**Product**
A floor-mounted six-axis material handling arm with a gripper for concrete test cubes.

**Who needs it**
Materials laboratories that run compression testers unattended. The arm moves wet cubes between rack, tester and waste bin.

**Volume and maker**
- 1,500 a year.
- The maker is a machine builder that works with castings and machined parts. It cannot grind gear teeth.

**Load and motion**
- 20 kg at the tool flange, gripper included; 1.65 m reach to the wrist centre.
- Angles count from lower arm upright and forearm level.

| Axis | Range | Speed |
|---|---|---|
| Turret | ±180° | 175°/s |
| Shoulder | −95° to +155° | 175°/s |
| Elbow | −180° to +75° | 175°/s |
| Forearm roll | ±400° | 360°/s |
| Wrist bend | ±120° | 360°/s |
| Flange | ±400° | 500°/s |

**Cubes**
- 100 and 150 mm, up to 8 kg, wet and gritty.
- Centred on the tester's platen within 1 mm.
- Held when power or air fails.

**Size and mass**
- Base within 800 × 600 mm, sockets included, mating plugs not.
- At most 310 kg with gripper.

**Environment**
- Arm and gripper to IP67 with plugs mated.
- Transport down to −20 °C.

**Must fit**
- M16 floor anchors.
- Tool flange to ISO 9409-1-40-4-M6.
- 400 V drives, 24 V brake outputs and controller in the laboratory's own cabinet.
- Air at 6 bar through 6 mm hose.

**Recovery**
- The arm holds still when power fails, and still knows its position afterwards.
- One technician can free any single axis with the drives off.

**Design reasoning**

**1. Full stretch sets the shoulder**

The worst rest position is the whole arm held out level. I budget 45 kg for the lower arm, 50 kg for the elbow and 25 kg for forearm and wrist. The shoulder then holds (45 × 0.35 + 50 × 0.70 + 25 × 1.35 + 20 × 1.59) × 9.81 = 1,140 N m. Forearm and load put (25 × 0.65 + 20 × 0.88) × 9.81 = 330 N m on the elbow. The gripper with a cube puts (8 × 0.27 + 4.5 × 0.16) × 9.81 = 28 N m on the wrist.

**2. Getting 1.65 m without longer links**

The shoulder stands 150 mm ahead of the turret axis. The lower arm is 700 mm long, and the wrist lies 795 mm ahead of the elbow and 115 mm above it. Reach is 150 + 700 + √(795² + 115²) = 1,653 mm. With the shoulder on the turret axis, the links would have to be 150 mm longer. The payload alone would then add 29 N m at the shoulder, half of the margin left there.

**3. One-sided lower arm, motor at the elbow**

A forked lower arm would have to straddle a housing 188 mm wide and its motor barrel, with a second elbow bearing. A one-sided arm lets the forearm fold past it. The price is a sideways moment of about 95 × 9.81 × 0.14 = 130 N m at the elbow, which that reducer's own bearings take.

A linkage from a motor at the shoulder would relieve the shoulder of about 107 N m (15.6 kg at 0.70 m). But a parallelogram locks when its links line up, so it cannot give the 255° of elbow travel. The motor therefore sits at the elbow.

**4. Six drives**

| Axis | Needed at rest | Rated / peak, N m | Motor × ratio, before losses | Motor speed / limit, rpm |
|---|---|---|---|---|
| 1 | none | 980 / 2,450 | 9.5 × 134.75 = 1,280 | 3,930 / 5,000 |
| 2 | 1,140 | 1,200 / 3,000 | 9.5 × 161 = 1,530 | 4,700 / 5,000 |
| 3 | 330 | 520 / 1,300 | 4.8 × 141 = 677 | 4,110 / 5,000 |
| 4 | 28 | 52 / 130 | 1.27 × 50.9 = 65 | 3,050 / 6,500 |
| 5 | 28 | 44 / 96 | 0.64 × 100 = 64 | 6,000 / 6,500 |
| 6 | none, cube centred | 21 / 44 | 0.64 × 50 = 32 | 4,170 / 6,500 |

Axes 1 to 3 have bought cycloidal reducers, whose main bearings also carry the joint. Every motor has a spring-applied brake and a resolver.

Motor 1 stands 112 mm off its axis and drives a hollow reducer through 24 and 88 teeth. A motor on the axis would block the cable way.

**5. A final gear pair without ground teeth**

Axis 4 ends in a spur pair, so its play reaches the cube undivided. Hardened teeth distort, and we cannot grind them true. Both gears are therefore finish-hobbed in quenched and tempered 42CrMo4. The gearhead slides 0.3 mm each way to set 0.02 mm of play, which is 1.3 arcmin at the wheel's 52.5 mm radius. At peak torque the gearhead gives 130 × 22/70 = 41 N m of its 44.

The hollow shaft runs in two 7012 bearings, 86 mm apart. Forearm and load put about 208 N m on them, or 2.4 kN as a couple.

**6. Wrist motors in the wrist**

Motors 5 and 6 weigh 2.3 kg together, and cost the elbow about 15 N m. Moving them back would save that, but would need two long nested drive shafts. Here each drives a belt and a strain-wave set. Axis 5 gears down 30:24 before its set, which therefore runs at 4,800 rpm of its 5,600.

**7. Holding a wet cube in the middle**

Two pistons share a 45 mm bore, and two racks on one pinion make the jaws move alike. Independent jaws would let friction decide where the cube stops. At 6 bar each rod pulls 0.6 × π/4 × (45² − 12²) = 886 N, about 835 N after seal friction. At a friction of 0.45 the pads hold about 750 N; the cube weighs 78 N. A stop at peak torque may pull 360 N, an estimate still to be tested.

The pads open from 90.4 to 160.4 mm. Each linear guide takes 835 × (0.186 − 0.0535) = 111 N m of its 296. A bistable valve with a check valve traps the air when supply or power fails.

**8. Wires that twist**

Through axis 1 the harness takes 180° in 224 mm; through axis 4 it takes 400° in 590 mm. That is 800 and 680° a metre, so there the wires are loose strands of 2 mm or less in acetal liners. The air hose goes through the hollow of axis 1 but not of axis 4, and twists over a loop of 790 mm. Each liner has a collar, since cold can shrink it out of its press fit. The wires cross shoulder and elbow outside, in conduit with sealed ends. The tool cable hangs in loops of 795 and 700 mm, long enough for the roll axes.

A battery-backed board in the base counts resolver turns. Six buttons beside it each release one brake from 24 V. Every motor has its own earth wire, and so have base, lower arm, elbow housing and wrist housing.

**9. Stops**

Axis 1 needs more than a fixed stop, which would take away part of its 360°. A pin under the turret swings a flap on the base by 20° each way, and stops 3° past the range. At full stretch and speed with 20 kg the arm brings ½ × (45 × 0.50² + 50 × 0.85² + 25 × 1.50² + 20 × 1.74²) × 3.05², about 760 J. Turret, motor and gears add about 240 J by estimate. A motor that still pushes at its reducer's peak takes 2,450/0.2 N, or 12 kN, off the pin's force.

A 30 mm pin bends at 23 kN and would have to give 1,000/(23 − 12) = 91 mm, more than its free length. The pin is therefore 38 mm thick, of soft S355. It bends at 38³/6 × 345 = 3,160 N m, or 47 kN at its 67 mm lever. So it gives 1,000/(47 − 12) = 29 mm, still overlaps the flap by about 7 mm, and is then replaced. The flap is of quenched and tempered 42CrMo4, and two ribs tie the pin's lug to the turret's inner wall.

**Making**

- Base, turret, lower arm: ductile iron, sand cast with cores and milled. Most pattern faces have 1.5° of draft.
- Elbow housing, nose, forearm, wrist housing: A356, sand cast, to keep mass off the shoulder. Wrist covers and reducer adapter: A356, gravity die cast.
- Hub, motor and rear covers: PC-ABS, injection moulded. The gate sits in a pocket, so its stub stays off the seat.
- Shafts, trunnions, tool flange: turned steel, ground where the fits need it.
- Lids, brackets, yokes: laser-cut steel, bent where needed. Gaskets: die-cut NBR.
- Gripper body, caps, jaws: aluminium bar, machined and anodised.
- Bought: motors, reducers, bearings, seals, belts, mitre gears, guides, valve, glands and sockets.

**Assembly**

1. Build reducer 1 and its centre gear into the turret. Lower this onto the base and bolt it from below. Add the cable tube.
2. Fit motor 1, reducer 2, the lower arm, then motor 2.
3. Join drive 3 to the elbow housing, and bolt this to the arm.
4. Build the nose round the roll shaft, set the mesh, and add nose and forearm.
5. Thread the harness and close the transit round it.
6. Build the wrist on the bench and tension its belts. Plug it in and bolt it on.
7. Fill the gearboxes, line up the zero notches, store the readings, and close the covers.
8. Add the gripper and its cable.

For service, the connector plate draws out on a harness loop. The wrist parts at two plug pairs.

**Check against the brief**

- Reach: met, 1,653 mm.
- Payload: to be tested. At full stretch the shoulder holds 95% of its rated torque with the load's centre at the flange, and 97% with it 139 mm further out; the harness is not counted. The links' masses are budgets, so they must be weighed before release, and lightened if they go over. A full 20 kg must have its centre within 44/(20 × 9.81) = 0.224 m of the wrist centre, about 139 mm past the flange, and within 21/(20 × 9.81) = 0.107 m of axis 6.
- Ranges and speeds: to be tested. Each motor's speed limit covers its axis, but lifting at full stretch and full speed takes 1,140 × 3.05 = 3,480 W from a 3 kW motor, which it can give only in bursts. The load over a real work cycle is still to be worked out; if it is too high, the motor must be larger. Harness life at full twist is open too.
- Cube sizes: met, with about 5 mm to spare on each side; on a 100 mm cube the jaws' bending takes up about half of that, by estimate. Grip, holding without supply, and centring within 1 mm: to be tested.
- Base: met, 706 × 511 mm over the power socket.
- Mass: 278 kg by estimate, to be weighed.
- IP67: arm to be tested. Gripper missed: its breather and valve exhaust are only splash-proof. Before release the breather's port and the exhaust each need a hose to a dry place, and the racks' wipers must prove tight under water. How these hoses follow the wrist's turns, and where they end, is still to be worked out; the model doesn't have them.
- Transport at −20 °C: to be tested.
- Anchors, flange, supplies: met in size, with 18.5 mm holes for three M16 anchors, four M6 threads on a 40 mm circle, and inlets for 400 V, 24 V and 6 bar. That the anchors hold in a crash isn't shown; their pull and shear must be worked out for the laboratory's floor.
- Brakes, release and position memory: provided, to be tested. A freed shoulder or elbow lets the arm fall, so a way for one technician to prop it first has yet to be designed.
- Volume and tooling: no tooth is ground here; output of 1,500 a year is to be tested in production.

Weak spots: the turret's stop rests on sums, and only a crash test at full stretch and speed can prove pin, flap and lug. Before release they must pass it. Until then the arm, which sweeps the full circle anyway, could run past the stop and tear the harness with its 400 V and earth wires. The stop also brakes the load at about 76 m/s². With its centre 0.224 m out, 20 kg can then turn the wrist with 20 × 76 × 0.224 = 340 N m; the strain-wave set, good for 96 N m, may slip and must be replaced after such a crash. With the wrist bent square to the forearm, the load twists axis 4 about as hard. That puts 340 × 22/70 = 107 N m on a gearhead good for 44, which must then be replaced too. The brakes act through these gears, so the crash test must also show whether damaged ones still hold the load; if not, the stop must give further. Axes 4 and 6 have no mechanical stop, so their cables rely on the controller's limits. The laboratory has yet to say whether its controller can guard these safely; if not, both axes need stops. The long tool-cable loops can snag: their sweep past rack and tester must be checked, and guides added where they catch.

design.py (build123d, millimetres) builds the pieces and their assembly, and ends with product, the parts list, where each made piece names the folder of its shop programs. Its other words: bodies: what moves as one, the first standing still; joins: how the copies of a body hold; joints: a tree, each at 0 in the pose drawn; stops: copies that meet at the end of a range; couples: gears, screws, belts and cables; followers: pushed along until they touch; order: each copy with the way it comes from, and how far; show: about six seconds of the product at work; stands: false if it is held, hung or bolted down; mounted: what a wall, door or bench holds; pushed: stays until it is moved on; yearly: how many are made in a year; spec: the ratings, loads, sizes and flows of such a product; drives: what moves each axis; tools: tool points with their payload; harnesses: wires and cables with their ends, holds and runs, cut to length. Part 1 of 6:

FILE: design.py
"""Six-axis handling arm, 20 kg at 1.65 m, with a parallel gripper for concrete test cubes."""

import functools
import math
from typing import NamedTuple

from build123d import *


class Holes(NamedTuple):
    """Like holes in the face that looks along `face` at `level`; points are on the piece's other two axes, in the order x, y, z."""
    face: str
    level: float
    points: list
    d: float
    depth: float
    kind: str = "drill"  # drill, tap, ream, mill (a circled pocket) or fit (a finished seat)
    blind: bool = False
    sink: tuple = ()  # a counterbore's diameter and depth; depth counts from the face


class Groove(NamedTuple):
    """The groove for an O-ring of that bore and cord, round the origin in a face."""
    face: str
    level: float
    bore: float
    cord: float
    width: float


class Mark(NamedTuple):
    """A notch in the rim of a face. Each joint has one on either side, and they line up at its zero."""
    face: str
    level: float
    r: float
    angle: float = 90
    centre: tuple = (0, 0)


def ring(circle, count, first=0, centre=(0, 0)):
    return at_angles(circle, [first + k * 360 / count for k in range(count)], centre)


def at_angles(circle, angles, centre=(0, 0)):
    return [(centre[0] + circle / 2 * math.cos(math.radians(a)), centre[1] + circle / 2 * math.sin(math.radians(a))) for a in angles]


def grid(us, vs):
    return [(u, v) for u in us for v in vs]


def both(size, middle=0):
    return middle - size, middle + size


# ---- Axes. In each link's own frame x points forward, y to the robot's left and z up.
SHOULDER_X, SHOULDER_Z = 150, 445
ARM_LENGTH = 700
ELBOW_RISE = 115
FOREARM_LENGTH = 795
FLANGE_REACH = 85
POSE = (-90, -19, 30, 101, 52, -17)
RANGES = ((-180, 180), (-95, 155), (-180, 75), (-400, 400), (-120, 120), (-400, 400))
SPEEDS = (175, 175, 175, 360, 360, 500)

# ---- Standards
PITCH = {3: 0.5, 4: 0.7, 5: 0.8, 6: 1, 8: 1.25, 10: 1.5, 12: 1.75, 14: 2, 16: 1.5, 25: 1.5}  # ISO 261; M16 and M25 are gland threads to EN 60423
CLEAR = {3: 3.4, 4: 4.5, 5: 5.5, 6: 6.6, 8: 9, 10: 11, 12: 13.5, 14: 15.5}  # ISO 273, medium
CAP_HEAD = {3: (5.5, 2.5), 4: (7, 3), 5: (8.5, 4), 6: (10, 5), 8: (13, 6), 10: (16, 8), 12: (18, 10), 14: (21, 12)}  # ISO 4762: head, key
BUTTON_HEAD = {4: (7.6, 2.5), 5: (9.5, 3), 6: (10.5, 4)}  # ISO 7380: head, key
RUN_OUT = 3  # pitches that a blind tap hole is drilled past its thread
LEAD_IN = 0.5
FIT = 0.03  # off the shaft of each sliding fit
TIGHT = 0.012  # the interference of a small bearing on its k5 seat
SHIM, NIP = 0.5, 0.03  # each output bearing's stack is measured, and gets the shim of a set that is this much thicker than its room
SHIM_ROOM = SHIM - NIP
SHIMS = {"Nose": (85, 94.8), "Trunnion": (50.1, 54), "Housing": (48, 54.8), "Flange": (30.1, 37)}  # bore and outside
SEAL_SLANT, O_RING_LEAD, LIP_LEAD = 30, 1.2, 2  # the ramp over which a seal is fitted: its angle, and its rise for an O-ring and for a lip to DIN 3760
DRAFT = 1.5
SLOPE = math.tan(math.radians(DRAFT))
CENTRE = [(0, 0)]
GASKET_SHEET, GASKET = 1.5, 1.2  # as cut, and as squeezed
MARK_SIZE = 3



class Motor(NamedTuple):
    side: float
    length: float
    pilot: tuple  # diameter, length
    circle: float
    screw: int
    shaft: tuple  # diameter, length
    key: tuple  # DIN 6885: width, height, length


class Cycloid(NamedTuple):
    """z runs from the carrier's face toward the motor."""
    carrier: tuple  # diameter, length
    bore: float
    case: tuple  # diameter, from, to
    flange: tuple  # diameter, from, to
    case_screws: tuple  # thread, circle, count
    carrier_screws: tuple
    cranks: float
    sun: float
    ratio: float


class StrainWave(NamedTuple):
    """A component set. z runs from the face of the flexspline's boss toward the wave generator."""
    spline: tuple  # the circular spline: diameter, from, to
    spline_screws: tuple  # thread, circle, count
    cup: float
    boss: tuple  # bore, diameter, thickness
    boss_screws: tuple
    hub: tuple  # of the wave generator: bore, diameter, from, to
    ratio: float


LARGE = Motor(130, 255, (110, 6), 145, 8, (24, 45), (8, 7, 28))
MEDIUM = Motor(100, 170, (95, 6), 115, 8, (19, 35), (6, 6, 20))
ROLL = Motor(60, 114, (50, 3), 70, 4, (14, 30), (5, 5, 20))
SMALL = Motor(60, 100, (50, 3), 70, 4, (11, 30), (4, 4, 20))
IN_OIL = LARGE, MEDIUM  # these have an O-ring on the pilot and a thread in the shaft's end
REDUCER_1 = Cycloid((170, 76), 72, (199, 10, 72), (250, 30, 54), (10, 228, 12), (14, 132, 6), 128, 102, 36.75)
REDUCER_2 = Cycloid((160, 66), 34, (190, 6, 62), (246, 21, 39), (10, 220, 16), (12, 104, 15), 92, 26, 161)
REDUCER_3 = Cycloid((125, 62), 26, (150, 6, 58), (198, 20, 36), (6, 180, 16), (10, 80, 9), 72, 20, 141)
RING_PINS, PILOT_DEPTH = 40, 4
REDUCER_5 = StrainWave((85, 10, 17), (3, 75, 12), 62, (20, 40, 3), (5, 30, 9), (12, 20, 7.5, 15.5), 80)  # flat cup type, size 25
REDUCER_6 = StrainWave((60, 20, 26.5), (3, 54, 16), 43, (10, 27.2, 3), (5, 19, 6), (10, 18, 13.5, 24.5), 50)  # cup type, size 17
GEARHEAD_RATIO, GEARHEAD_LENGTH, GEARHEAD_PILOT, GEARHEAD_SHAFT, GEARHEAD_KEY = 16, 94, (60, 19), (16, 48), (5, 5, 25)
GEARHEAD_FLANGE, GEARHEAD_CIRCLE = (70, 7), 75
O_RING_SQUEEZE, O_RING_GROOVE = 0.8, 1.3  # the depth and width of a groove, in cords

BASE_R, SKIRT_R, BASE_TOP, BASE_WALL = 172, 162, 150, 9
BASE_FRONT, BASE_REAR, BASE_WIDTH = 276, -396, 511
FOOT_R, FOOT_HEIGHT = 37.5, 26
FEET = [(BASE_FRONT - FOOT_R, 0), *grid([-150], both(BASE_WIDTH / 2 - FOOT_R))]
BOX_HALF, BOX_TOP, BOX_EDGE = 122, 142, 1.5  # the milled rear face runs out into a cast chamfer
CARRIER_1_Z, BASE_BOSS_Z = BASE_TOP - PILOT_DEPTH, 114
TUBE_D, TUBE_BORE, TUBE_FLANGE = 65, 55, (98, 5)
PANEL_Z, PANEL, PANEL_WINDOW, PANEL_THICK = 70, (226, 118), (194, 86), 5
PANEL_SCREWS = [*grid((-105, 0, 105), both(51)), *grid(both(105), [0])]
ANCHOR_HOLES = Holes("+Z", FOOT_HEIGHT, FEET, 18.5, FOOT_HEIGHT, sink=(40, 2))
GUIDE_SEATS = Holes("-Z", 0, FEET[1:], 35, 8, "fit", True)
FLOOR_RECESS = Holes("-Z", 0, CENTRE, 272, 7, "mill", True)
FLOOR_TAPS = Holes("-Z", FLOOR_RECESS.depth, ring(254, 8), 5, 8.5, "tap", True)
CARRIER_1_SEAT = Holes("+Z", BASE_TOP, CENTRE, REDUCER_1.carrier[0], PILOT_DEPTH, "fit", True)
CARRIER_1_HOLES = Holes("+Z", CARRIER_1_Z, ring(*REDUCER_1.carrier_screws[1:]), CLEAR[14], CARRIER_1_Z - BASE_BOSS_Z)
TUBE_SEAT = Holes("+Z", CARRIER_1_Z, CENTRE, TUBE_D, CARRIER_1_Z - BASE_BOSS_Z, "fit")
PANEL_SCREW_TAPS = Holes("-X", BASE_REAR, [(u, v + PANEL_Z) for u, v in PANEL_SCREWS], 5, 8, "tap", True)
BASE_EARTH_TAP = Holes("-Z", BASE_BOSS_Z, at_angles(156, [150]), 5, 8, "tap", True)
POST_AT = 0, -79
POST_TAPS = Holes("-Z", BASE_BOSS_Z, grid(both(15), POST_AT[1:]), 6, 15, "tap", True)
OIL_GUTTER = Holes("+Z", CARRIER_1_Z, CENTRE, 84, 3, "mill", True)  # the lowest point of axis 1, inside the carrier's O-ring
DRAIN_Y, DRAIN_Z, DRAIN_D, DRAIN_PAD = 172, 128, 12, 32
DRAIN_DROP = Holes("+Z", CARRIER_1_Z - OIL_GUTTER.depth, [(0, 39)], 6, 18, blind=True)
# The flap reaches well inside the circle of the turret's stop, which therefore meets it from the side however it was left.
FLAP_AT, FLAP_Z, FLAP_LENGTH, FLAP_WIDTH, FLAP_THICK, FLAP_SWING, FLAP_PIVOT = (-310, 0), 143, 130, 24, 10, 20, 12
FLAP_PAD_X, FLAP_PAD_HALF = (-338, -211), 80
FLAP_TAP = Holes("+Z", FLAP_Z, [FLAP_AT], 10, 18.5, "tap", True)
BASE_GROOVE, BASE_MARK, FLOOR_WAY_R = Groove("+Z", CARRIER_1_Z, 90, 3, 4), Mark("+Z", BASE_TOP, SKIRT_R - 1), 118
TUBE_TAPS = Holes("-Z", BASE_BOSS_Z, ring(84, 4, 45), 5, 9, "tap", True)
POWER_AT, POWER_WINDOW, POWER_SCREWS = (34, 18), (86, 35), grid(both(51.5), both(16))  # Han 16 B bulkhead housing
SIGNAL_AT, SIGNAL_HOLE, SIGNAL_SCREWS = (-48, 20), 20, grid(both(9.9), both(9.9))  # M23 flange socket
POWER_POLES, SOCKET_TAIL = grid(range(-27, 28, 6), range(-9, 10, 6)), 14
POWER_EARTHS = grid(both(37), [0])  # the insert's two earth contacts, which make first and break last
USER_AT, AIR_AT, EARTH_AT = (-82, 24), (-82, -8), (84, -22)
TRAY_WIDTH, TRAY_LENGTH, TRAY_Z, TRAY_THICK, TRAY_LEG, TRAY_POST = 140, 165, 31, 3, 35, (24, 34)
TRAY_SCREWS = grid(both(64), [-22])
BUTTONS, BUTTON_D, BUTTON_PITCH, BUTTON_TAIL = grid(range(-50, 51, 20), [-14]), 12, 0.75, 20  # one releases each brake
BOARD, BOARD_CORNER, BOARD_AT, BOARD_THICK, BOARD_LIFT = (100, 120), 3, (68, 0), 1.6, 10
BOARD_HOLES = grid(both(45), both(55))
BATTERY_D, BATTERY_LENGTH, BATTERY_SCREW = 17, 50, (127, 42)
EARTH_BLOCK, EARTH_BLOCK_AT, EARTH_BLOCK_FOOT = (22, 32, 16), (133, -41), (54, 4)
EARTH_BLOCK_SCREWS, EARTH_WAYS = grid([0], both(22)), grid((-7, 0, 7), (-10.5, -3.5, 3.5, 10.5))

# ---- Turret
SKIRT_Z, DECK_Z, SHOULDER_BOSS_R = 156, 296, 126
DRUM_Y = (-114, -18)
DRUM_OUTLINE = [(75, 225, 20), (135, 215, 30), (224, 345, 90), (162, 452, 150)]
SHOULDER = (SHOULDER_X, SHOULDER_Z)
CASE_2_Y, MOTOR_2_Y = -115, -14
CARRIER_2_Y = CASE_2_Y - REDUCER_2.flange[2]
CASE_1_Z = CARRIER_1_Z + REDUCER_1.flange[2]
MODULE_1, CENTRE_TEETH, PINION_1_TEETH = 2, 88, 24
CENTRE_GEAR_Z, CENTRE_GEAR_WIDTH, CENTRE_GEAR_BORE, GEAR_ROOF_Z = 248, 16, 86, 268
MOTOR_1_ANGLE, MOTOR_1_Z = 200, 325
MOTOR_1_AT = at_angles(MODULE_1 * (CENTRE_TEETH + PINION_1_TEETH), [MOTOR_1_ANGLE])[0]
PAD_Z, CLAMP_PAD = 300, (48, -140)
# The stop swings the base's flap, which halts it 3 degrees past the range. Its sleeve takes a slow knock. In a crash the soft steel pin bends, at 3160 N m or 47 kN.
STOP_1_AT, STOP_1_D, STOP_1_LUG, STOP_1_LUG_Z, STOP_1_TIP, STOP_SLEEVE = (200, 0), 38, 78, (216, 284), 24, (23.5, 30, 12)
STOP_1_SEAT = Holes("-Z", STOP_1_LUG_Z[0], [STOP_1_AT], STOP_1_D, 56, "fit", True)
STOP_1_NECK, STOP_1_TAP = (35, 9), Holes("+Y", STOP_1_LUG / 2, [(STOP_1_AT[0], 248)], 8, 21, "tap")  # a set screw in this neck keeps the pin from dropping
CASE_1_SEAT = Holes("-Z", CASE_1_Z, CENTRE, REDUCER_1.case[0], 20, "fit", True)
CASE_1_TAPS = Holes("-Z", CASE_1_Z, ring(*REDUCER_1.case_screws[1:]), 10, 19, "tap", True)
GEAR_BEARING_SEAT = Holes("-Z", GEAR_ROOF_Z, CENTRE, 100, 10.3, "fit", True)  # the centre gear floats 0.3 between its two bearings
GEAR_BEARING_RELIEF = Holes("-Z", GEAR_ROOF_Z + 10, CENTRE, 93, 2, "mill", True)
TUBE_SEAL_SEAT = Holes("-Z", GEAR_ROOF_Z + 12, CENTRE, 80, 8, "fit", True)
TUBE_END_WAY = Holes("-Z", TUBE_SEAL_SEAT.level + TUBE_SEAL_SEAT.depth, CENTRE, 68, 4, "mill", True)
CABLE_WAY_1, CHIMNEY_R, CHIMNEY_Z, TRANSIT_LENGTH = 60, 37, 350, 30
MOTOR_1_SEAT = Holes("+Z", MOTOR_1_Z, [MOTOR_1_AT], LARGE.pilot[0], 7, "fit", True)
MOTOR_1_TAPS = Holes("+Z", MOTOR_1_Z, ring(LARGE.circle, 4, MOTOR_1_ANGLE + 45, MOTOR_1_AT), 8, 18, "tap", True)
CASE_2_SEAT = Holes("-Y", CASE_2_Y, [SHOULDER], REDUCER_2.case[0], 33, "fit")
CASE_2_TAPS = Holes("-Y", CASE_2_Y, ring(*REDUCER_2.case_screws[1:], centre=SHOULDER), 10, 24.5, "tap", True)
MOTOR_2_SEAT = Holes("+Y", MOTOR_2_Y, [SHOULDER], LARGE.pilot[0], 28, "fit")
MOTOR_2_TAPS = Holes("+Y", MOTOR_2_Y, ring(LARGE.circle, 4, 45, SHOULDER), 8, 18, "tap", True)
OIL_PORT_2 = Holes("+Y", MOTOR_2_Y, [(SHOULDER_X, 555)], 16, 22, "tap", sink=(24, 10))
DRAIN_2 = Holes("-Y", DRUM_Y[0] - 1, [(183, 252)], 16, 21, "tap", sink=(24, 4))
OIL_PORT_1 = Holes("+Z", DECK_Z, [(62, 44)], 16, DECK_Z - GEAR_ROOF_Z, "tap", sink=(24, 2))
CLAMP_PAD_TAPS = Holes("+Z", PAD_Z, grid(both(15, CLAMP_PAD[0]), [CLAMP_PAD[1] - 6]), 6, 12, "tap", True)
TURRET_MARKS = Mark("-Z", SKIRT_Z, SKIRT_R), Mark("-Y", CASE_2_Y, SHOULDER_BOSS_R, 0, SHOULDER)
CENTRE_GEAR_HOLES = Holes("+Z", CENTRE_GEAR_WIDTH, ring(108, 6), CLEAR[6], CENTRE_GEAR_WIDTH, sink=(11, 8))
BRACKET_THICK, BRACKET_WIDTH = 6, 48
CLAMP_REACH, CLAMP_SLANT, CLAMP_TAB = 90, 15, 40

# ---- Lower arm
ARM_PARTING, ARM_WALL = -196, 8
ARM_ROWS = [  # z, half depth, outer face, inner face, outer and inner corner
    (42, 101, -262, -152, 40, 14), (130, 89, -254, -147, 37, 14), (225, 79, -243, -141, 32, 14), (340, 73, -236, -138, 28, 14),
    (460, 71, -235, -137, 28, 14), (580, 73, -236, -136, 30, 14), (690, 78, -236, -136, 32, 14)]
LOWER_HUB_R, LOWER_HUB_Y = 115, (-226, CARRIER_2_Y + PILOT_DEPTH)
UPPER_HUB_R, UPPER_HUB_Y = 96, (-241, -166)
CARRIER_3_Y = UPPER_HUB_Y[1] - PILOT_DEPTH
ELBOW_AT, ELBOW_RELIEF_R, SHOULDER_RELIEF_R, HUB_WEB = (0, ARM_LENGTH), 107, 127, 18
BUFFER_AT, BUFFER_X, BUFFER_SIDE, BUFFER_THICK = (-186, 225), 85, 58, 17
INLET_SLANT, INLETS = 33, ((-263, 186), (-253, 574))
WINDOW_Z, WINDOW, WINDOW_Y, LID, LID_THICK = (270, 480), (56, 100), -134, (92, 136), 2
LID_SCREWS = grid(both(36), both(52))
PLUG_Z, PLUG_HOLE, PLUG_D = 70, 32, 40
HUB_COVER_OUTLINE, HUB_COVER_HEIGHT = [(0, 0, 76), (0, PLUG_Z, 40)], 36
HUB_COVER_SCREWS = [(*at_angles(138, [a])[0], a) for a in (20, 160, 230, 310)]
PIPE_X, PIPE_Z, PIPE_D, PIPE_WALL, PIPE_CLIP_Y = 36, (245, 425), 22, 1.5, -244
CLIP_BAND, CLIP_EAR, CLIP_WIDTH = 2, 8, 15  # DIN 3016
CLIP_SCREW_Z = CLIP_BAND - 0.2
CARRIER_2_SEAT = Holes("+Y", LOWER_HUB_Y[1], CENTRE, REDUCER_2.carrier[0], PILOT_DEPTH, "fit", True)
CARRIER_2_HOLES = Holes("+Y", CARRIER_2_Y, ring(*REDUCER_2.carrier_screws[1:]), CLEAR[12], HUB_WEB)
CARRIER_3_SEAT = Holes("+Y", UPPER_HUB_Y[1], [ELBOW_AT], REDUCER_3.carrier[0], PILOT_DEPTH, "fit", True)
CARRIER_3_HOLES = Holes("+Y", CARRIER_3_Y, ring(*REDUCER_3.carrier_screws[1:], centre=ELBOW_AT), CLEAR[10], HUB_WEB)
LOWER_WELL = Holes("-Y", LOWER_HUB_Y[0], CENTRE, 126, CARRIER_2_Y - HUB_WEB - LOWER_HUB_Y[0], "mill", True)
UPPER_WELL = Holes("-Y", UPPER_HUB_Y[0], [ELBOW_AT], 102, CARRIER_3_Y - HUB_WEB - UPPER_HUB_Y[0], "mill", True)
CAP_RECESS = Holes("-Y", UPPER_HUB_Y[0], [ELBOW_AT], 131, 3, "mill", True)
CAP_SCREWS = ring(116, 4, 45)
CAP_TAPS = Holes("-Y", UPPER_HUB_Y[0] + CAP_RECESS.depth, [(u, v + ARM_LENGTH) for u, v in CAP_SCREWS], 5, 10, "tap", True)
HUB_COVER_TAPS = Holes("-Y", LOWER_HUB_Y[0], HUB_COVER_SCREWS, 5, 10, "tap", True)
LID_TAPS = Holes("+Y", WINDOW_Y, [(u, v + z) for z in WINDOW_Z for u, v in LID_SCREWS], 5, 8.5, "tap", True)
ARM_EARTH_TAP = Holes("+Y", WINDOW_Y - 9, [(0, WINDOW_Z[1] + 34)], 5, 8, "tap", True)
ARM_MARKS = Mark("+Y", LOWER_HUB_Y[1], LOWER_HUB_R - 1.5, 0), Mark("+Y", UPPER_HUB_Y[1], UPPER_HUB_R - 1, 90, ELBOW_AT)
BUFFER_TAPS = [Holes(face, level, [BUFFER_AT], 6, 11.5, "tap", True) for face, level in (("+X", BUFFER_X), ("-X", -BUFFER_X))]
PIPE_CLIP_TAP = Holes("-Y", PIPE_CLIP_Y, [(PIPE_X - PIPE_D / 2 - CLIP_BAND - CLIP_EAR, sum(PIPE_Z) / 2)], 5, 9.5, "tap", True)
GLAND_THREAD, GLAND_TAPPED, GLAND_BORE, GLAND_HEIGHT, ARM_INLET_DEPTH, POD_INLET_DEPTH = 25, 12, 20, 30, 75, 62
BRANCH_HEIGHT, BRANCH_ROOT, BRANCH_REACH, BRANCH_SLANT, BRANCH_TURN = 70, 52, 48, 35, -50  # the upper gland takes the air hose into the conduit
DRESS_BOSSES, DRESS_BOSS_R = ((56, -247, 230), (56, -240, 434)), 9
STOP_3_R, STOP_3_ANGLE, STOP_3_BOSS_R, STOP_PIN, DAMPER = 122, 148, 19, (16, 50), (15.5, 28, 24)  # the angle counts from straight up toward the front
STOP_3_HOLE = Holes("+Y", -128, at_angles(2 * STOP_3_R, [90 - STOP_3_ANGLE], ELBOW_AT), STOP_PIN[0] - 0.04, 26, "ream", True)

# ---- Elbow housing
BARREL_R, NECK_R, HOUSING_WALL = 111, 101, 8
ADAPTER_FLANGE, ADAPTER_D, ADAPTER_FLOOR, MOTOR_3_Y = 10, 162, 24, -58
CASE_3_Y = CARRIER_3_Y + REDUCER_3.flange[2]
BARREL_Y = (CASE_3_Y + ADAPTER_FLANGE, 102)
HOUSING_X = (-116, 116)
HOUSING_ROWS = [  # x, half width, bottom, top, lower and upper corner
    (HOUSING_X[0], 88, 42, 230, 34, 36), (-40, 92, 12, 236, 38, 36), (45, 94, 6, 237, 42, 35), (HOUSING_X[1], 93, 17, 234, 46, 34)]
REAR_COVER_DEPTH, MOTOR_COVER_HEIGHT, BARREL_MOUTH_R = 64, 24, 88
REAR_SCREWS = [(y * side, z, 90 - side * (90 - a)) for side in (-1, 1) for y, z, a in ((72, 212, 45), (80, 136, 0), (72, 58, -45))]
BARREL_SCREWS = [(*at_angles(198, [a])[0], a) for a in range(0, 360, 60)]
NOSE_SCREWS = [(y * side, z) for side in (-1, 1) for y, z in ((70, 96), (79, 58), (68, -74))]
POD_AT, POD_R, POD_INLET, POD_SLANT = (112, -46), 36, (127, -42), 45
TIE_BAR_Z = 88
OUTLET_Y, OUTLETS, OUTLET_DIP = -97, [(-78, 172), (-84, 142)], 22
ADAPTER_SEAT = Holes("-Y", BARREL_Y[0], CENTRE, ADAPTER_D, 29, "fit", True)
ADAPTER_STEP = Holes("-Y", BARREL_Y[0] + ADAPTER_SEAT.depth, CENTRE, ADAPTER_D - 4, 11, "fit")  # narrower, so that its O-ring passes the oil ports untouched
ADAPTER_RINGS, CASE_3_TURN = ((ADAPTER_D, 20), (ADAPTER_STEP.d, 45.5)), 180 / REDUCER_3.case_screws[2]
CASE_3_TAPS = Holes("-Y", BARREL_Y[0], ring(*REDUCER_3.case_screws[1:], CASE_3_TURN), 6, 16, "tap", True)
BARREL_TAPS = Holes("+Y", BARREL_Y[1], BARREL_SCREWS, 5, 10, "tap", True)
REAR_TAPS = Holes("-X", HOUSING_X[0], REAR_SCREWS, 5, 10, "tap", True)
NOSE_TAPS = Holes("+X", HOUSING_X[1], [(y, z + ELBOW_RISE) for y, z in NOSE_SCREWS], 8, 17, "tap", True)
CONDUIT_CLIP_TAP = Holes("-Y", OUTLET_Y, [(52, 112)], 5, 9.5, "tap", True)
OUTLET_TAPS = Holes("-Y", OUTLET_Y, OUTLETS, 16, 17, "tap")
ADAPTER_HOLES = Holes("-Z", 0, CASE_3_TAPS.points, CLEAR[6], ADAPTER_FLANGE)
MOTOR_3_TAPS = Holes("+Z", MOTOR_3_Y - CASE_3_Y, ring(MEDIUM.circle, 4, 45), MEDIUM.screw, 16, "tap", True)
OIL_3_Y, OIL_WAY, OIL_PADS = -101, 8, (210, 36)
OIL_PORTS_3 = [Holes(face, level, [(OIL_3_Y, 0)], 16, 18.3, "tap", True, (24, 4)) for face, level in zip(("-X", "+X"), both(107))]  # drain and filler, with the forearm upright
OIL_WAYS_3 = [Holes(h.face, h.level, h.points, OIL_WAY, 28) for h in OIL_PORTS_3]
ADAPTER_WAYS = [Holes(face, level, [(0, OIL_3_Y - CASE_3_Y)], OIL_WAY, 11) for face, level in zip(("-X", "+X"), both(ADAPTER_D / 2))]
LUG_R, LUG_Y, OVERRUN = 10, -122, 3  # the lower arm's damper meets two lugs that many degrees past the range
LUG_LEAD = 2 * math.degrees(math.asin((LUG_R + DAMPER[1] / 2) / 2 / STOP_3_R)) + OVERRUN
LUG_ANGLES = [90 - STOP_3_ANGLE + end + side * LUG_LEAD for end, side in zip(RANGES[2], (-1, 1))]
TOP_PAD_X, TOP_PAD_Z, TOP_PAD_HALF = (76, 106), 240, 38
ELBOW_EARTH_TAP = Holes("-X", HOUSING_X[0], [(0, 135)], 5, 8, "tap", True)
ROLL_BRACKET_TAP = Holes("-X", HOUSING_X[0], [(0, ELBOW_RISE)], 5, 8, "tap", True)
ELBOW_MARK = Mark("-Y", BARREL_Y[0], NECK_R)

# ---- Nose and axis 4, with z from that axis
PLATE_X, NOSE_FACE_X, NOSE_TIP_X, RETAINER_X = 126, 177, 292, 308
NOSE_CONE = [(86, NOSE_FACE_X - 10), (84, 226, 260), (69, NOSE_TIP_X)]
MODULE_4, WHEEL_4_TEETH, PINION_4_TEETH, WHEEL_4_WIDTH, WHEEL_4_BORE, WHEEL_4_KEY = 1.5, 70, 22, 20, 56, (10, 8, 22)
MOTOR_4_AT, PINION_4_WIDTH = (0, MODULE_4 * (WHEEL_4_TEETH + PINION_4_TEETH) / 2), 28.5
WHEEL_4_X, BEARINGS_4_X, SHAFT_4_X = 140, (186, 272), (112, 313)
SHAFT_4_BORE, SHAFT_4_TAIL, SHAFT_4_THREAD, SHAFT_4_FLANGE = 36, 45, (55, 2), 80
BEARING_7012, BEARING_6816, BEARING_6810 = (60, 95, 18), (80, 100, 10), (50, 65, 7)  # ISO 15
BEARING_6901, BEARING_6801, BEARING_688 = (12, 24, 6), (12, 21, 5), (8, 16, 5)
NOSE_HOLES = Holes("+X", NOSE_FACE_X, NOSE_SCREWS, CLEAR[8], NOSE_FACE_X - PLATE_X, sink=(15, 16))
NOSE_BORE = Holes("+X", NOSE_TIP_X, CENTRE, BEARING_7012[1], NOSE_TIP_X - BEARINGS_4_X[0], "fit", True)
RETAINER_TAPS = Holes("+X", NOSE_TIP_X, ring(115, 6), 5, 12, "tap", True)
RETAINER_HOLES = Holes("+Z", RETAINER_X - NOSE_TIP_X, RETAINER_TAPS.points, CLEAR[5], RETAINER_X - NOSE_TIP_X, sink=(9.5, 6))
OIL_PORT_4 = Holes("+X", NOSE_FACE_X, [(0, 99)], 16, 9, "tap", sink=(22, 1))
DRAIN_4 = Holes("-Z", -99, [(146, 0)], 16, 11, "tap", sink=(22, 1.5))
SCALLOP = 18  # the width of the recess round each of the nose's screws
PLATE_THICK = PLATE_X - HOUSING_X[1]
PLATE_HOLES = Holes("+Z", PLATE_THICK, NOSE_SCREWS, CLEAR[8], PLATE_THICK)
LONG_DOWEL = 8, 28  # two locate nose and motor plate on the elbow housing
NOSE_DOWELS = Holes("-X", PLATE_X, grid(both(83), [-20]), LONG_DOWEL[0], 9, "ream", True)
DOWEL_TRAVEL = 0.5  # in plate and housing the first dowel has a hole, and the second a slot that gives it this much room each way along their line
HOUSING_DOWELS_AT = [(y, z + ELBOW_RISE) for y, z in NOSE_DOWELS.points]
PLATE_DOWEL = Holes("+Z", PLATE_THICK, NOSE_DOWELS.points[:1], LONG_DOWEL[0], PLATE_THICK, "ream")
HOUSING_DOWEL = Holes("+X", HOUSING_X[1], HOUSING_DOWELS_AT[:1], LONG_DOWEL[0], 10, "ream", True)
NOSE_GROOVE, RETAINER_MARK = Groove("+X", NOSE_TIP_X, 100, 2, 2.5), Mark("+Z", RETAINER_X - NOSE_TIP_X, 65)
TAIL_SEAL_SEAT = Holes("+Z", PLATE_THICK, CENTRE, 60, 7, "fit", True)
TAIL_WAY = Holes("+Z", PLATE_THICK, CENTRE, 50, PLATE_THICK, "mill")
MESH_TRAVEL = 0.3  # the gearhead slides toward the wheel until their teeth have 0.02 of play at the tightest place, and is then screwed tight
GEARHEAD_SLOT = [(0, z, GEARHEAD_PILOT[0] / 2) for z in both(MESH_TRAVEL, MOTOR_4_AT[1])]
GEARHEAD_TAPS = Holes("+Z", PLATE_THICK, ring(GEARHEAD_CIRCLE, 4, 45, MOTOR_4_AT), 5, PLATE_THICK, "tap")

# ---- Forearm
TUBE_X, TUBE_R, FOREARM_BORE, FOREARM_WEB_X = (310, 581), 46, 77, 340
TUBE_OUTLINE = [(63, TUBE_X[0]), (53, 378, 400), (TUBE_R, 500, 900)]
COLLAR_THICK, COLLAR_Y, SPIGOT = 16, (-67, 52), (84, 5)
STRAP_X, STRAP_WIDTH = 540, 10
FOREARM_SEAT = Holes("-X", TUBE_X[0], CENTRE, SHAFT_4_FLANGE, SHAFT_4_X[1] - TUBE_X[0], "fit", True)
FOREARM_HOLES = Holes("-X", SHAFT_4_X[1], ring(57, 8), CLEAR[8], FOREARM_WEB_X - SHAFT_4_X[1])
FOREARM_SPOTS = Holes("+X", FOREARM_WEB_X, FOREARM_HOLES.points, 18, 1, blind=True)
SHAFT_4_TAPS = Holes("+Z", SHAFT_4_X[1], FOREARM_HOLES.points, 8, 16, "tap", True)
COLLAR_HOLES = Holes("+X", TUBE_X[1], grid(both(40), both(42)), CLEAR[6], COLLAR_THICK)
COLLAR_DOWEL = Holes("+X", TUBE_X[1], [(-54, 0)], 6, 9.5, "ream", True)
FOREARM_GROOVE, FOREARM_MARK = Groove("-X", SHAFT_4_X[1], 70, 2, 2.5), Mark("-X", TUBE_X[0], TUBE_OUTLINE[0][0])

# ---- Wrist, from the point where axes 4, 5 and 6 meet
WRIST_REAR = TUBE_X[1] - FOREARM_LENGTH
WRIST_R, CROTCH_X = 52, -66
WRIST_Y, FORK_HALF = (-67, 48), 34
WRIST_OUTLINE = [(0, 0, WRIST_R), (WRIST_REAR + 26, WRIST_R - 24, 24), (WRIST_REAR + 26, 24 - WRIST_R, 24)]
WRIST_COVER_HEIGHT, FLANK_Z, FLANK_X = 19, 46.5, -168
WRIST_SCREWS = [*((x, 46.5 * side, 90 * side) for x in (-182, -120, -55) for side in (-1, 1)), *((*at_angles(93, [a])[0], a) for a in (-60, 0, 60))]
HUMP_X, HUMP_WIDTH, HUMP_HEIGHT = (-168, -132), 44, 3
MOTOR_5_X, MOTOR_6_X, MOTOR_WALL, MOTOR_BAY, BELT_SLOT = -105, -170, 14, (66, 82), 1
TILT_HALF, TILT_R, TILT_NOSE_X, TILT_NOSE_R, TILT_BORE, TILT_FLOOR_Y = 33, 45, 55, 40, 30, -14
WRIST_SEAL, CHEEK_BEARING_Y, JOURNAL_COLLAR = (50, 58, 4), 39, 54
OUTPUT_5_Y, OUTPUT_6_X, INPUT_COVER_THICK = -47, 59.5, 3
REDUCER_5_SEAT = Holes("-Y", WRIST_Y[0], CENTRE, REDUCER_5.spline[0], OUTPUT_5_Y - REDUCER_5.spline[1] - WRIST_Y[0], "fit", True)
REDUCER_5_WELL = Holes("-Y", WRIST_Y[0] + REDUCER_5_SEAT.depth, CENTRE, 67, 11, "mill", True)
REDUCER_5_TAPS = Holes("-Y", REDUCER_5_WELL.level, ring(*REDUCER_5.spline_screws[1:], 15), 3, 11, "tap", True)
CHEEK_SEATS = [Holes(face, level, CENTRE, BEARING_6810[1], abs(level) - CHEEK_BEARING_Y, "fit", True)
               for face, level in (("-Y", REDUCER_5_WELL.level + REDUCER_5_WELL.depth), ("+Y", WRIST_Y[1]))]
CHEEK_WAYS = [Holes(face, level, CENTRE, WRIST_SEAL[1], CHEEK_BEARING_Y - FORK_HALF, "fit") for face, level in zip(("-Y", "+Y"), both(CHEEK_BEARING_Y))]
WRIST_COVER_TAPS = [Holes(face, level, WRIST_SCREWS, 4, 9, "tap", True) for face, level in zip(("-Y", "+Y"), WRIST_Y)]
COLLAR_RING = Groove("-X", WRIST_REAR, SPIGOT[0], 2, 2.5)  # it lies round the spigot's root
COLLAR_RING_STEP = Holes("-X", WRIST_REAR, CENTRE, SPIGOT[0] + 2 * COLLAR_RING.width, O_RING_SQUEEZE * COLLAR_RING.cord, "mill", True)
SPIGOT_SEAT = Holes("-X", WRIST_REAR, CENTRE, SPIGOT[0], SPIGOT[1] + 0.5, "fit", True)
WRIST_TIE_TAP, WRIST_EARTH_TAP = [Holes("-X", WRIST_REAR + SPIGOT_SEAT.depth, [at], 5, 9, "tap") for at in ((27, 0), (26, -16))]
COLLAR_TAPS = Holes("-X", WRIST_REAR, COLLAR_HOLES.points, 6, 10.5, "tap", True)
WRIST_DOWEL = Holes("-X", WRIST_REAR, COLLAR_DOWEL.points, 6, 7, "ream", True)
OUTPUT_5_SEAT = Holes("-Y", -TILT_HALF, CENTRE, 42, 3, "fit", True)
OUTPUT_5_TAPS = Holes("-Y", OUTPUT_5_SEAT.depth - TILT_HALF, ring(*REDUCER_5.boss_screws[1:]), 5, 11.2, "tap", True)
TRUNNION_SEAT = Holes("+Y", TILT_HALF, CENTRE, TILT_BORE, TILT_HALF - TILT_FLOOR_Y, "fit", True)
TRUNNION_TAPS = Holes("+Y", TILT_HALF, ring(39, 6, 30), 4, 8.5, "tap", True)
GREASE_PORT = Pos(12, 0, TILT_R), 8, 32, 10.5  # place, thread, drilled and tapped depth
CARTRIDGE_X, MITRE_WAY, ROLLER_BEARING, CLAMP_DISC, SEAL_CAP_X = (23, 29), 30, (30, 55, 10), (37, 2), (69.5, 79)
REDUCER_6_TAPS = Holes("+X", CARTRIDGE_X[1], ring(*REDUCER_6.spline_screws[1:], 11.25), 3, 6.5, "tap", True)
NOSE_6_TAPS = Holes("+X", TILT_NOSE_X, at_angles(69, [a + side for a in (45, 75, 105, 135) for side in (0, 180)]), 4, 12, "tap", True)
TRUNNION_Y = (25, 50.5)
TRUNNION_HOLES = Holes("+Z", TRUNNION_Y[1], TRUNNION_TAPS.points, CLEAR[4], TRUNNION_Y[1] - TILT_HALF, sink=(8, 4.5))
MITRE_MODULE, MITRE_TEETH, MITRE_SPAN, MITRE_BORE, MITRE_PIN_Z, CROSS_PIN = 1.25, 20, (9, 22), 10, 19, (3, 18)
MITRE_COLLAR = MITRE_BORE + 0.1, 14, CARTRIDGE_X[0] - MITRE_SPAN[1]  # it takes the bevel's thrust to the inner ring alone
BELT_PITCH, BELT_WIDTH, PITCH_LINE = 5, 9, 0.57  # HTD 5M, whose cords run that far over a pulley's tips
GROOVE_DEPTH, GROOVE_R, GROOVE_TIP_R, GROOVE_FLANK = 2.16, 1.56, 0.48, 7  # the standard HTD 5M groove; each flank leans out by that angle
PULLEY_TEETH, LARGE_PULLEY_TEETH, PULLEY_LENGTH, PULLEY_FLANGE = 24, 30, 12, (0.6, 2)  # the large pulley turns reducer 5
PULLEY_BORE, SHORT_KEY = SMALL.shaft[0], (4, 4, 8)
TOOL_FLANGE_D, TOOL_RECESS = 50, (25, 5)  # ISO 9409-1-40-4-M6
TOOL_TAPS = Holes("+Z", 0, ring(40, 4, 45), 6, 8, "tap", True)
TOOL_DOWEL = Holes("+Z", 0, [(20, 0)], 6, 8.5, "ream", True)
OUTPUT_6_TAPS = Holes("-Z", OUTPUT_6_X + CLAMP_DISC[1] - FLANGE_REACH, ring(*REDUCER_6.boss_screws[1:]), 5, 12.5, "tap", True)
WRIST_MARK, FLANGE_MARK = Mark("+Z", WRIST_R, 0, 90, (0, -FORK_HALF)), Mark("+Z", 0, TOOL_FLANGE_D / 2, 180)
TILT_MARK, SEAL_CAP_MARK = Mark("-Y", -TILT_HALF, math.sqrt(TILT_R ** 2 - TILT_HALF ** 2)), Mark("+Z", SEAL_CAP_X[1], TILT_NOSE_R)

# ---- Gripper: z from the tool flange, x the way the jaws slide
# Two pistons share one closed bore, and two racks on one pinion keep them in step. Rods and racks leave through wipers in the caps, away from the cube.
# At 6 bar each rod pulls 835 N after its seals' friction. On wet concrete, at a friction of 0.45, the ribbed pads carry 740 N with a 150 cube's middle
# 4 off theirs: twice the 360 N that it pulls when axis 2 stops at its peak torque. Each carriage then bears 111 N m of its 296.
BODY_HALF, BODY_Z, NECK_D, ADAPTER_THICK = (50, 40), (28, 79), 63, 9  # short enough to pass the wrist at the ends of axis 5
CYLINDER_D, CYLINDER_Z, STROKE, JAW_OPEN, END_CAP_THICK, CUBE = 45, sum(BODY_Z) / 2, 35, 2.5, 10, 150
CAP_X = BODY_HALF[0] + GASKET, BODY_HALF[0] + GASKET + END_CAP_THICK
YOKE_THICK, YOKE_Z, YOKE_PLAY, NECK_HEAD = 8, (40, 132), 0.15, 3  # rod and rack float in the yoke's forks, and take no side load from it
NECK_PLAY = 0.6  # end room in each neck, for the thickest plate that is rolled and its paint
YOKE_X = CAP_X[1], CAP_X[1] + YOKE_THICK  # what moves with a jaw is dimensioned shut
PISTON_X, PISTON_D, PISTON_BOSS, ROD_D, ROD_NECK = (2, 12), CYLINDER_D - 0.4, 32, 12, 8
PISTON_SEAL_X, PISTON_CORD, PISTON_SQUEEZE, GUIDE_RING_X, GUIDE_RING, RING_MAGNET = 5, 2.5, 0.88, 8, (42, CYLINDER_D - 2 * FIT, 2.5), (PISTON_BOSS + 0.1, 42, 3)
RACK_MODULE, JAW_PINION_TEETH, RACK_GAPS, RACK_FLAT_X, RACK_D, RACK_NECK, RACK_PITCH_Z = 1, 18, range(-13, 3), (-43, 12), 10, 6, 3
RACK_Y, JAW_PINION_Z, JAW_PINION_WIDTH, AXLE_D, AXLE_FLANGE = -30.5, 57, 9, 8, (40, 3)
RACK_Z = both(RACK_MODULE * JAW_PINION_TEETH / 2 + RACK_PITCH_Z, JAW_PINION_Z)
ROD_SEAL, ROD_SEAL_GRIP, ROD_WIPER, RACK_WIPER = (ROD_D, 18, 4), 0.4, (ROD_D, 18, 3), (RACK_D, 14, 3)  # the rod spreads the seal's lip by its grip
RAIL, RAIL_Y, RAIL_SINK, CARRIAGE, CARRIAGE_X, CARRIAGE_SCREWS, CARRIAGE_TAPPED = (116, 15, 13), 21, (7.5, 5.3), (79.4, 34, 24), -STROKE / 2, grid(both(17), both(13)), 5.5  # size 15
SLIDE_X, SLIDE_HALF, SLIDE_Z, SLIDE_HEAD = (-48, YOKE_X[0]), 19, (BODY_Z[1] + CARRIAGE[2], 115), (34, 93)
JAW_Z, JAW_HALF, JAW_THICK, JAW_CORNER, JAW_TONGUE = (91, 204), 45, 12, 13, (16, 10, 82)  # the tongue's half width at its root and tip, and its tip
PAD, PAD_AT, PAD_BLOCK_THICK, TREAD, TREAD_AT = (80, 34, 8), 186, 16, (3, 2), (-33, -11, 0, 11, 33)
ADAPTER_TOOL_HOLES = Holes("+Z", BODY_Z[0], TOOL_TAPS.points, CLEAR[6], BODY_Z[0], sink=(11, 9.5))
ADAPTER_BODY_HOLES = Holes("+Z", BODY_Z[0], grid(both(44), both(35)), CLEAR[5], ADAPTER_THICK)
ADAPTER_SLOT_DEPTH = 8  # the spigot centres the adapter, and the flange's dowel stands in a radial slot
CYLINDER = Holes("+X", BODY_HALF[0], [(0, CYLINDER_Z)], CYLINDER_D, 2 * BODY_HALF[0], "fit")
CYLINDER_MOUTH = CYLINDER._replace(face="-X", level=-BODY_HALF[0], depth=1)
RACK_WAYS = Holes("+X", BODY_HALF[0], grid([RACK_Y], RACK_Z), RACK_D, 2 * BODY_HALF[0], "ream")
PINION_WELL = Holes("-Y", -BODY_HALF[1], [(0, JAW_PINION_Z)], 21, BODY_HALF[1] + RACK_Y + JAW_PINION_WIDTH / 2 + 0.3, "fit", True)
AXLE_SCREWS = grid(both(15), [0])
AXLE_TAPS = Holes("-Y", -BODY_HALF[1], [(u, v + JAW_PINION_Z) for u, v in AXLE_SCREWS], 4, 10.5, "tap", True)
BODY_TAPS = Holes("-Z", BODY_Z[0], ADAPTER_BODY_HOLES.points, 5, 8.5, "tap", True)
RAIL_SCREWS_X = -30, 0, 30
RAIL_TAPS = Holes("+Z", BODY_Z[1], grid(RAIL_SCREWS_X, both(RAIL_Y)), 4, 7.5, "tap", True)
END_CAP_SCREWS = grid(both(18), both(20.5, CYLINDER_Z))
END_CAP_TAPS = [Holes(face, level, END_CAP_SCREWS, 4, 10.5, "tap", True) for face, level in zip(("-X", "+X"), both(BODY_HALF[0]))]
SENSOR_AT, SENSOR_SCREWS, SENSOR_NOSE = (-26, CYLINDER_Z), grid(both(16), [9]), (40, 6, 14.5)
SENSOR_TAPS = Holes("+Y", BODY_HALF[1], [(SENSOR_AT[0] + u, SENSOR_AT[1] - v) for u, v in SENSOR_SCREWS], 3, 6, "tap", True)
TOOL_CLIP_TAP = Holes("+Y", BODY_HALF[1], [(31, 35.5)], 5, 7.5, "tap", True)
END_CAP_HOLES = Holes("+Z", END_CAP_THICK, END_CAP_SCREWS, CLEAR[4], END_CAP_THICK, sink=(7.5, 4.5))
ROD_WAY = Holes("+Z", END_CAP_THICK, CYLINDER.points, ROD_D + 0.5, END_CAP_THICK)
ROD_SEAL_SEAT = Holes("-Z", 0, CYLINDER.points, *ROD_SEAL[1:], "fit", True)
ROD_WIPER_SEAT = Holes("+Z", END_CAP_THICK, CYLINDER.points, ROD_WIPER[1], ROD_WIPER[2] + 1, "fit", True)
RACK_WIPER_SEATS = [Holes("+Z", END_CAP_THICK, [at], RACK_WIPER[1], RACK_WIPER[2] + 1, "fit", True) for at in zip((RACK_Y, -RACK_Y), RACK_Z)]
RACK_EXITS = [ROD_WAY._replace(points=h.points, d=RACK_D + 0.5) for h in RACK_WIPER_SEATS]
VALVE_AT, VALVE_SIZE, VALVE_THICK = (27, CYLINDER_Z), (26, 48), 18
PORTS = Holes("+Z", END_CAP_THICK, grid(VALVE_AT[:1], both(9, CYLINDER_Z)), 4, END_CAP_THICK)
OPEN_WAY = Holes("+X", BODY_HALF[0], PORTS.points[:1], 5, BODY_HALF[0] + 2, blind=True)  # with the plugged cross hole it feeds the room between the pistons
CROSS_WAY, CROSS_WAY_TAP = [Holes("+Y", BODY_HALF[1], [(0, PORTS.points[0][1])], *hole) for hole in ((3.3, 21), (4, 7.5, "tap", True))]
SHUT_WAY = Holes("+X", BODY_HALF[0], PORTS.points[1:], 5, 2 * BODY_HALF[0])  # with a channel in each cap it feeds the rooms round the rods
CHANNEL_WIDTH, CHANNEL_DEPTH = 3, 3
CAP_CHANNELS = [[(side * y, z) for y, z in (*SHUT_WAY.points, (17, 59))] for side in (1, -1)]
VALVE_TAPS = Holes("+Z", END_CAP_THICK, grid(VALVE_AT[:1], both(18, CYLINDER_Z)), 4, END_CAP_THICK, "tap")
SLIDE_HOLES = Holes("+Y", SLIDE_Z[1], [(u + CARRIAGE_X, v) for u, v in CARRIAGE_SCREWS], CLEAR[4], SLIDE_Z[1] - SLIDE_Z[0], sink=(7.5, 4.2))  # a slide is drawn lying on its side
SLIDE_TAPS = Holes("+X", SLIDE_X[1], grid([108], (-12, 0, 12)), 6, 14, "tap", True)
YOKE_SCREWS = [(RAIL_Y + y, z) for z, y in SLIDE_TAPS.points]
YOKE_HOLES = Holes("+Z", YOKE_THICK, [(side * y, z) for side in (1, -1) for y, z in YOKE_SCREWS], CLEAR[6], YOKE_THICK)  # one yoke fits either jaw
YOKE_TAPS = Holes("+Z", YOKE_THICK, grid((-33, -11, 11, 33), [124]), 6, YOKE_THICK, "tap")
JAW_HOLES = Holes("+Z", JAW_THICK, YOKE_TAPS.points, CLEAR[6], JAW_THICK, sink=(11, 7))
JAW_POCKETS = Holes("-Z", 0, YOKE_SCREWS, 11, 6.5, blind=True)  # for the heads of the yoke's screws

PAD_SCREWS = grid(both(22), both(7))
PAD_TAPS = Holes("+Z", JAW_THICK, [(u, v + PAD_AT) for u, v in PAD_SCREWS], 4, JAW_THICK, "tap")
HOSE_D, TRUNK_D, DRESS_D, CONDUIT_D = 6, 18, 10, 16
TRANSIT_EYES = {"trunk": (-4, -15, TRUNK_D), "hose": (13, -9, HOSE_D), "motor1": (-16, 3, 10), "resolver1": (-2, 3, 10), "motor2": (13, 7, 10), "resolver2": (-1, 17, 10)}  # x, y, bore; each seals on one conduit or hose


# ---- Frames of the links

def link_frames(q):
    base = Location()
    turret = base * Rot(0, 0, q[0])
    arm = turret * Pos(SHOULDER_X, 0, SHOULDER_Z) * Rot(0, q[1], 0)
    elbow = arm * Pos(0, 0, ARM_LENGTH) * Rot(0, q[2], 0)
    forearm = elbow * Pos(0, 0, ELBOW_RISE) * Rot(q[3], 0, 0)
    tilt = forearm * Pos(FOREARM_LENGTH, 0, 0) * Rot(0, q[4], 0)
    tool = tilt * Pos(FLANGE_REACH, 0, 0) * Rot(q[5], 0, 0) * Rot(0, 90, 0)
    return base, turret, arm, elbow, forearm, tilt, tool


BASE, TURRET, ARM, ELBOW, FOREARM, TILT, TOOL = link_frames(POSE)
NOSE = ELBOW * Pos(0, 0, ELBOW_RISE)
WRIST = FOREARM * Pos(FOREARM_LENGTH, 0, 0)


# ---- Sketching and feature tools

def way(face):
    return Vector(*(float(face[0] + "1") * (axis == face[1]) for axis in "XYZ"))


def spot(face, level, point=(0, 0)):
    place = list(point[:2])
    place.insert("XYZ".index(face[-1]), level)
    return Vector(*place)


def seat(face, level, point=(0, 0), turn=0):
    """The place on a face at which z points out of it."""
    return Location(Plane(spot(face, level, point), x_dir=(0, 1, 0) if face[1] == "X" else (1, 0, 0), z_dir=way(face))) * Rot(0, 0, turn)


def tangents(circles):
    """Where a band, led anticlockwise round circles (u, v, r), meets and leaves each; a negative r is a hollow."""
    normals = []
    for (u, v, r), (u2, v2, r2) in zip(circles, circles[1:] + circles[:1]):
        angle = math.atan2(v2 - v, u2 - u) - math.acos((r - r2) / math.hypot(u2 - u, v2 - v))
        normals.append(angle)
    return [(normals[k - 1], normals[k]) for k in range(len(circles))]


def outline(circles, axis="Z", level=0):
    """The face inside that band, square to the axis at that level."""
    if len(circles) == 1:
        return Face(Wire.make_circle(circles[0][2], Plane(seat("+" + axis, level, circles[0], 15))))
    arcs, ends = [], []
    for (u, v, r), (a, b) in zip(circles, tangents(circles)):
        sweep = (b - a) % math.tau if r > 0 else -((a - b) % math.tau)
        points = [spot(axis, level, (u + r * math.cos(t), v + r * math.sin(t))) for t in (a, a + sweep / 2, b)]
        arcs.append([Edge.make_three_point_arc(*points)] if r else [])
        ends.append(points[::2])
    return Face(Wire([edge for k, arc in enumerate(arcs) for edge in (*arc, Edge.make_line(ends[k][1], ends[(k + 1) % len(ends)][0]))]))


def cornered(corners):
    """The circles of a polygon whose corners (u, v) or (u, v, radius) are sharp or rounded."""
    if sum(a[0] * b[1] - b[0] * a[1] for a, b in zip(corners, corners[1:] + corners[:1])) < 0:
        corners = corners[::-1]
    circles = []
    for before, corner, after in zip(corners[-1:] + corners, corners, corners[1:] + corners[:1]):
        here, r = Vector(*corner[:2]), sum(corner[2:])
        a, b = (Vector(*before[:2]) - here).normalized(), (Vector(*after[:2]) - here).normalized()
        centre = here + (a + b) * (r / abs(a.cross(b).Z)) if r else here
        circles.append((centre.X, centre.Y, math.copysign(r, b.cross(a).Z)))
    return circles


def oblong(us, vs, r):
    return [(us[1] - r, vs[0] + r, r), (us[1] - r, vs[1] - r, r), (us[0] + r, vs[1] - r, r), (us[0] + r, vs[0] + r, r)]


def grown(circles, by):
    return [(u, v, r + by) for u, v, r in circles]


def prism(circles, axis, start, end):
    return Solid.extrude(outline(circles, axis, start), spot(axis, end - start))


def drafted(circles, axis, start, end, edge=0, slope=SLOPE):
    """A boss that narrows from start to end by the draft, with the edge round its end rounded."""
    top = outline(grown(circles, -abs(end - start) * slope), axis, end)
    with BuildPart() as boss:
        loft([outline(circles, axis, start), top], ruled=True)
        if edge:
            fillet(level_edges(boss.part, axis, end), edge)
    return boss.part


def turned(profile, at=Location()):
    """A profile of (radius, z) corners, revolved about the z of that place."""
    return Solid.revolve(outline(cornered(profile), "Y"), 360, Axis.Z).moved(at)


def sleeve(bore, outside, start, end, at=Location()):
    return turned([(bore / 2, start), (outside / 2, start), (outside / 2, end), (bore / 2, end)], at)


def block(xs, ys, zs):
    return Solid.make_box(*(max(s) - min(s) for s in (xs, ys, zs)), Plane((min(xs), min(ys), min(zs))))


def level_edges(shape, axis, level):
    k = "XYZ".index(axis)
    return [e for e in shape.edges() if all(abs(tuple(e @ t)[k] - level) < 1e-3 for t in (0, 0.3, 0.6, 1))]


def blended(body, other, radius):
    """Two bodies as one, with a fillet where they meet."""
    joined = body.fuse(other).solid()
    skins = body.shells()[0], other.shells()[0]
    return joined.fillet(radius, [e for e in joined.edges() if all(skin.distance_to(e @ 0.5) < 1e-3 for skin in skins[::-1])])


def cut(*tools):
    add(list(tools), mode=Mode.SUBTRACT)


def tap_drill(d):
    return round(d - PITCH[d] + 0.01, 1)


def hole_shape(h):
    r, sunk = h.d / 2, h.sink[1] if h.sink else 0
    mouth = [(h.sink[0] / 2, 0), (h.sink[0] / 2, -sunk)] if h.sink else []
    mouth += [(r + LEAD_IN, -sunk), (r, -sunk - LEAD_IN)] if h.kind == "fit" else [(r, -sunk)]
    foot = [(0, -h.depth)]
    if h.blind and h.kind in ("tap", "ream"):
        core, deep = (tap_drill(h.d) / 2, h.depth + RUN_OUT * PITCH[h.d]) if h.kind == "tap" else (r - 0.1, h.depth + 0.6)
        foot = [(core, -h.depth), (core, -deep), (0, -deep - core * math.tan(math.radians(20)))]
    return turned([(0, 0), *mouth, (r, -h.depth), *foot])


def drill(*patterns):
    for h in patterns:
        shape = hole_shape(h)
        cut(*[shape.moved(seat(h.face, h.level, p, 7)) for p in h.points])


def ramp(rise):
    return rise / math.tan(math.radians(SEAL_SLANT))


def lead_in(h):
    """The ramp at the mouth of a bore that an O-ring enters."""
    return turned([(0, 0), (h.d / 2 + O_RING_LEAD, 0), (h.d / 2 - 1, -ramp(O_RING_LEAD + 1)), (0, -ramp(O_RING_LEAD + 1))], seat(h.face, h.level, h.points[0], 7))


def drilled(place, d, depth, tapped):
    """A twist drill's hole with its point, tapped to that depth."""
    core = (tap_drill(d) if tapped else d) / 2
    mouth = [(d / 2, 0), (d / 2, -tapped), (core, -tapped)] if tapped else [(core, 0)]
    return turned([(0, 0), *mouth, (core, -depth), (0, -depth - core * math.tan(math.radians(31)))], place)
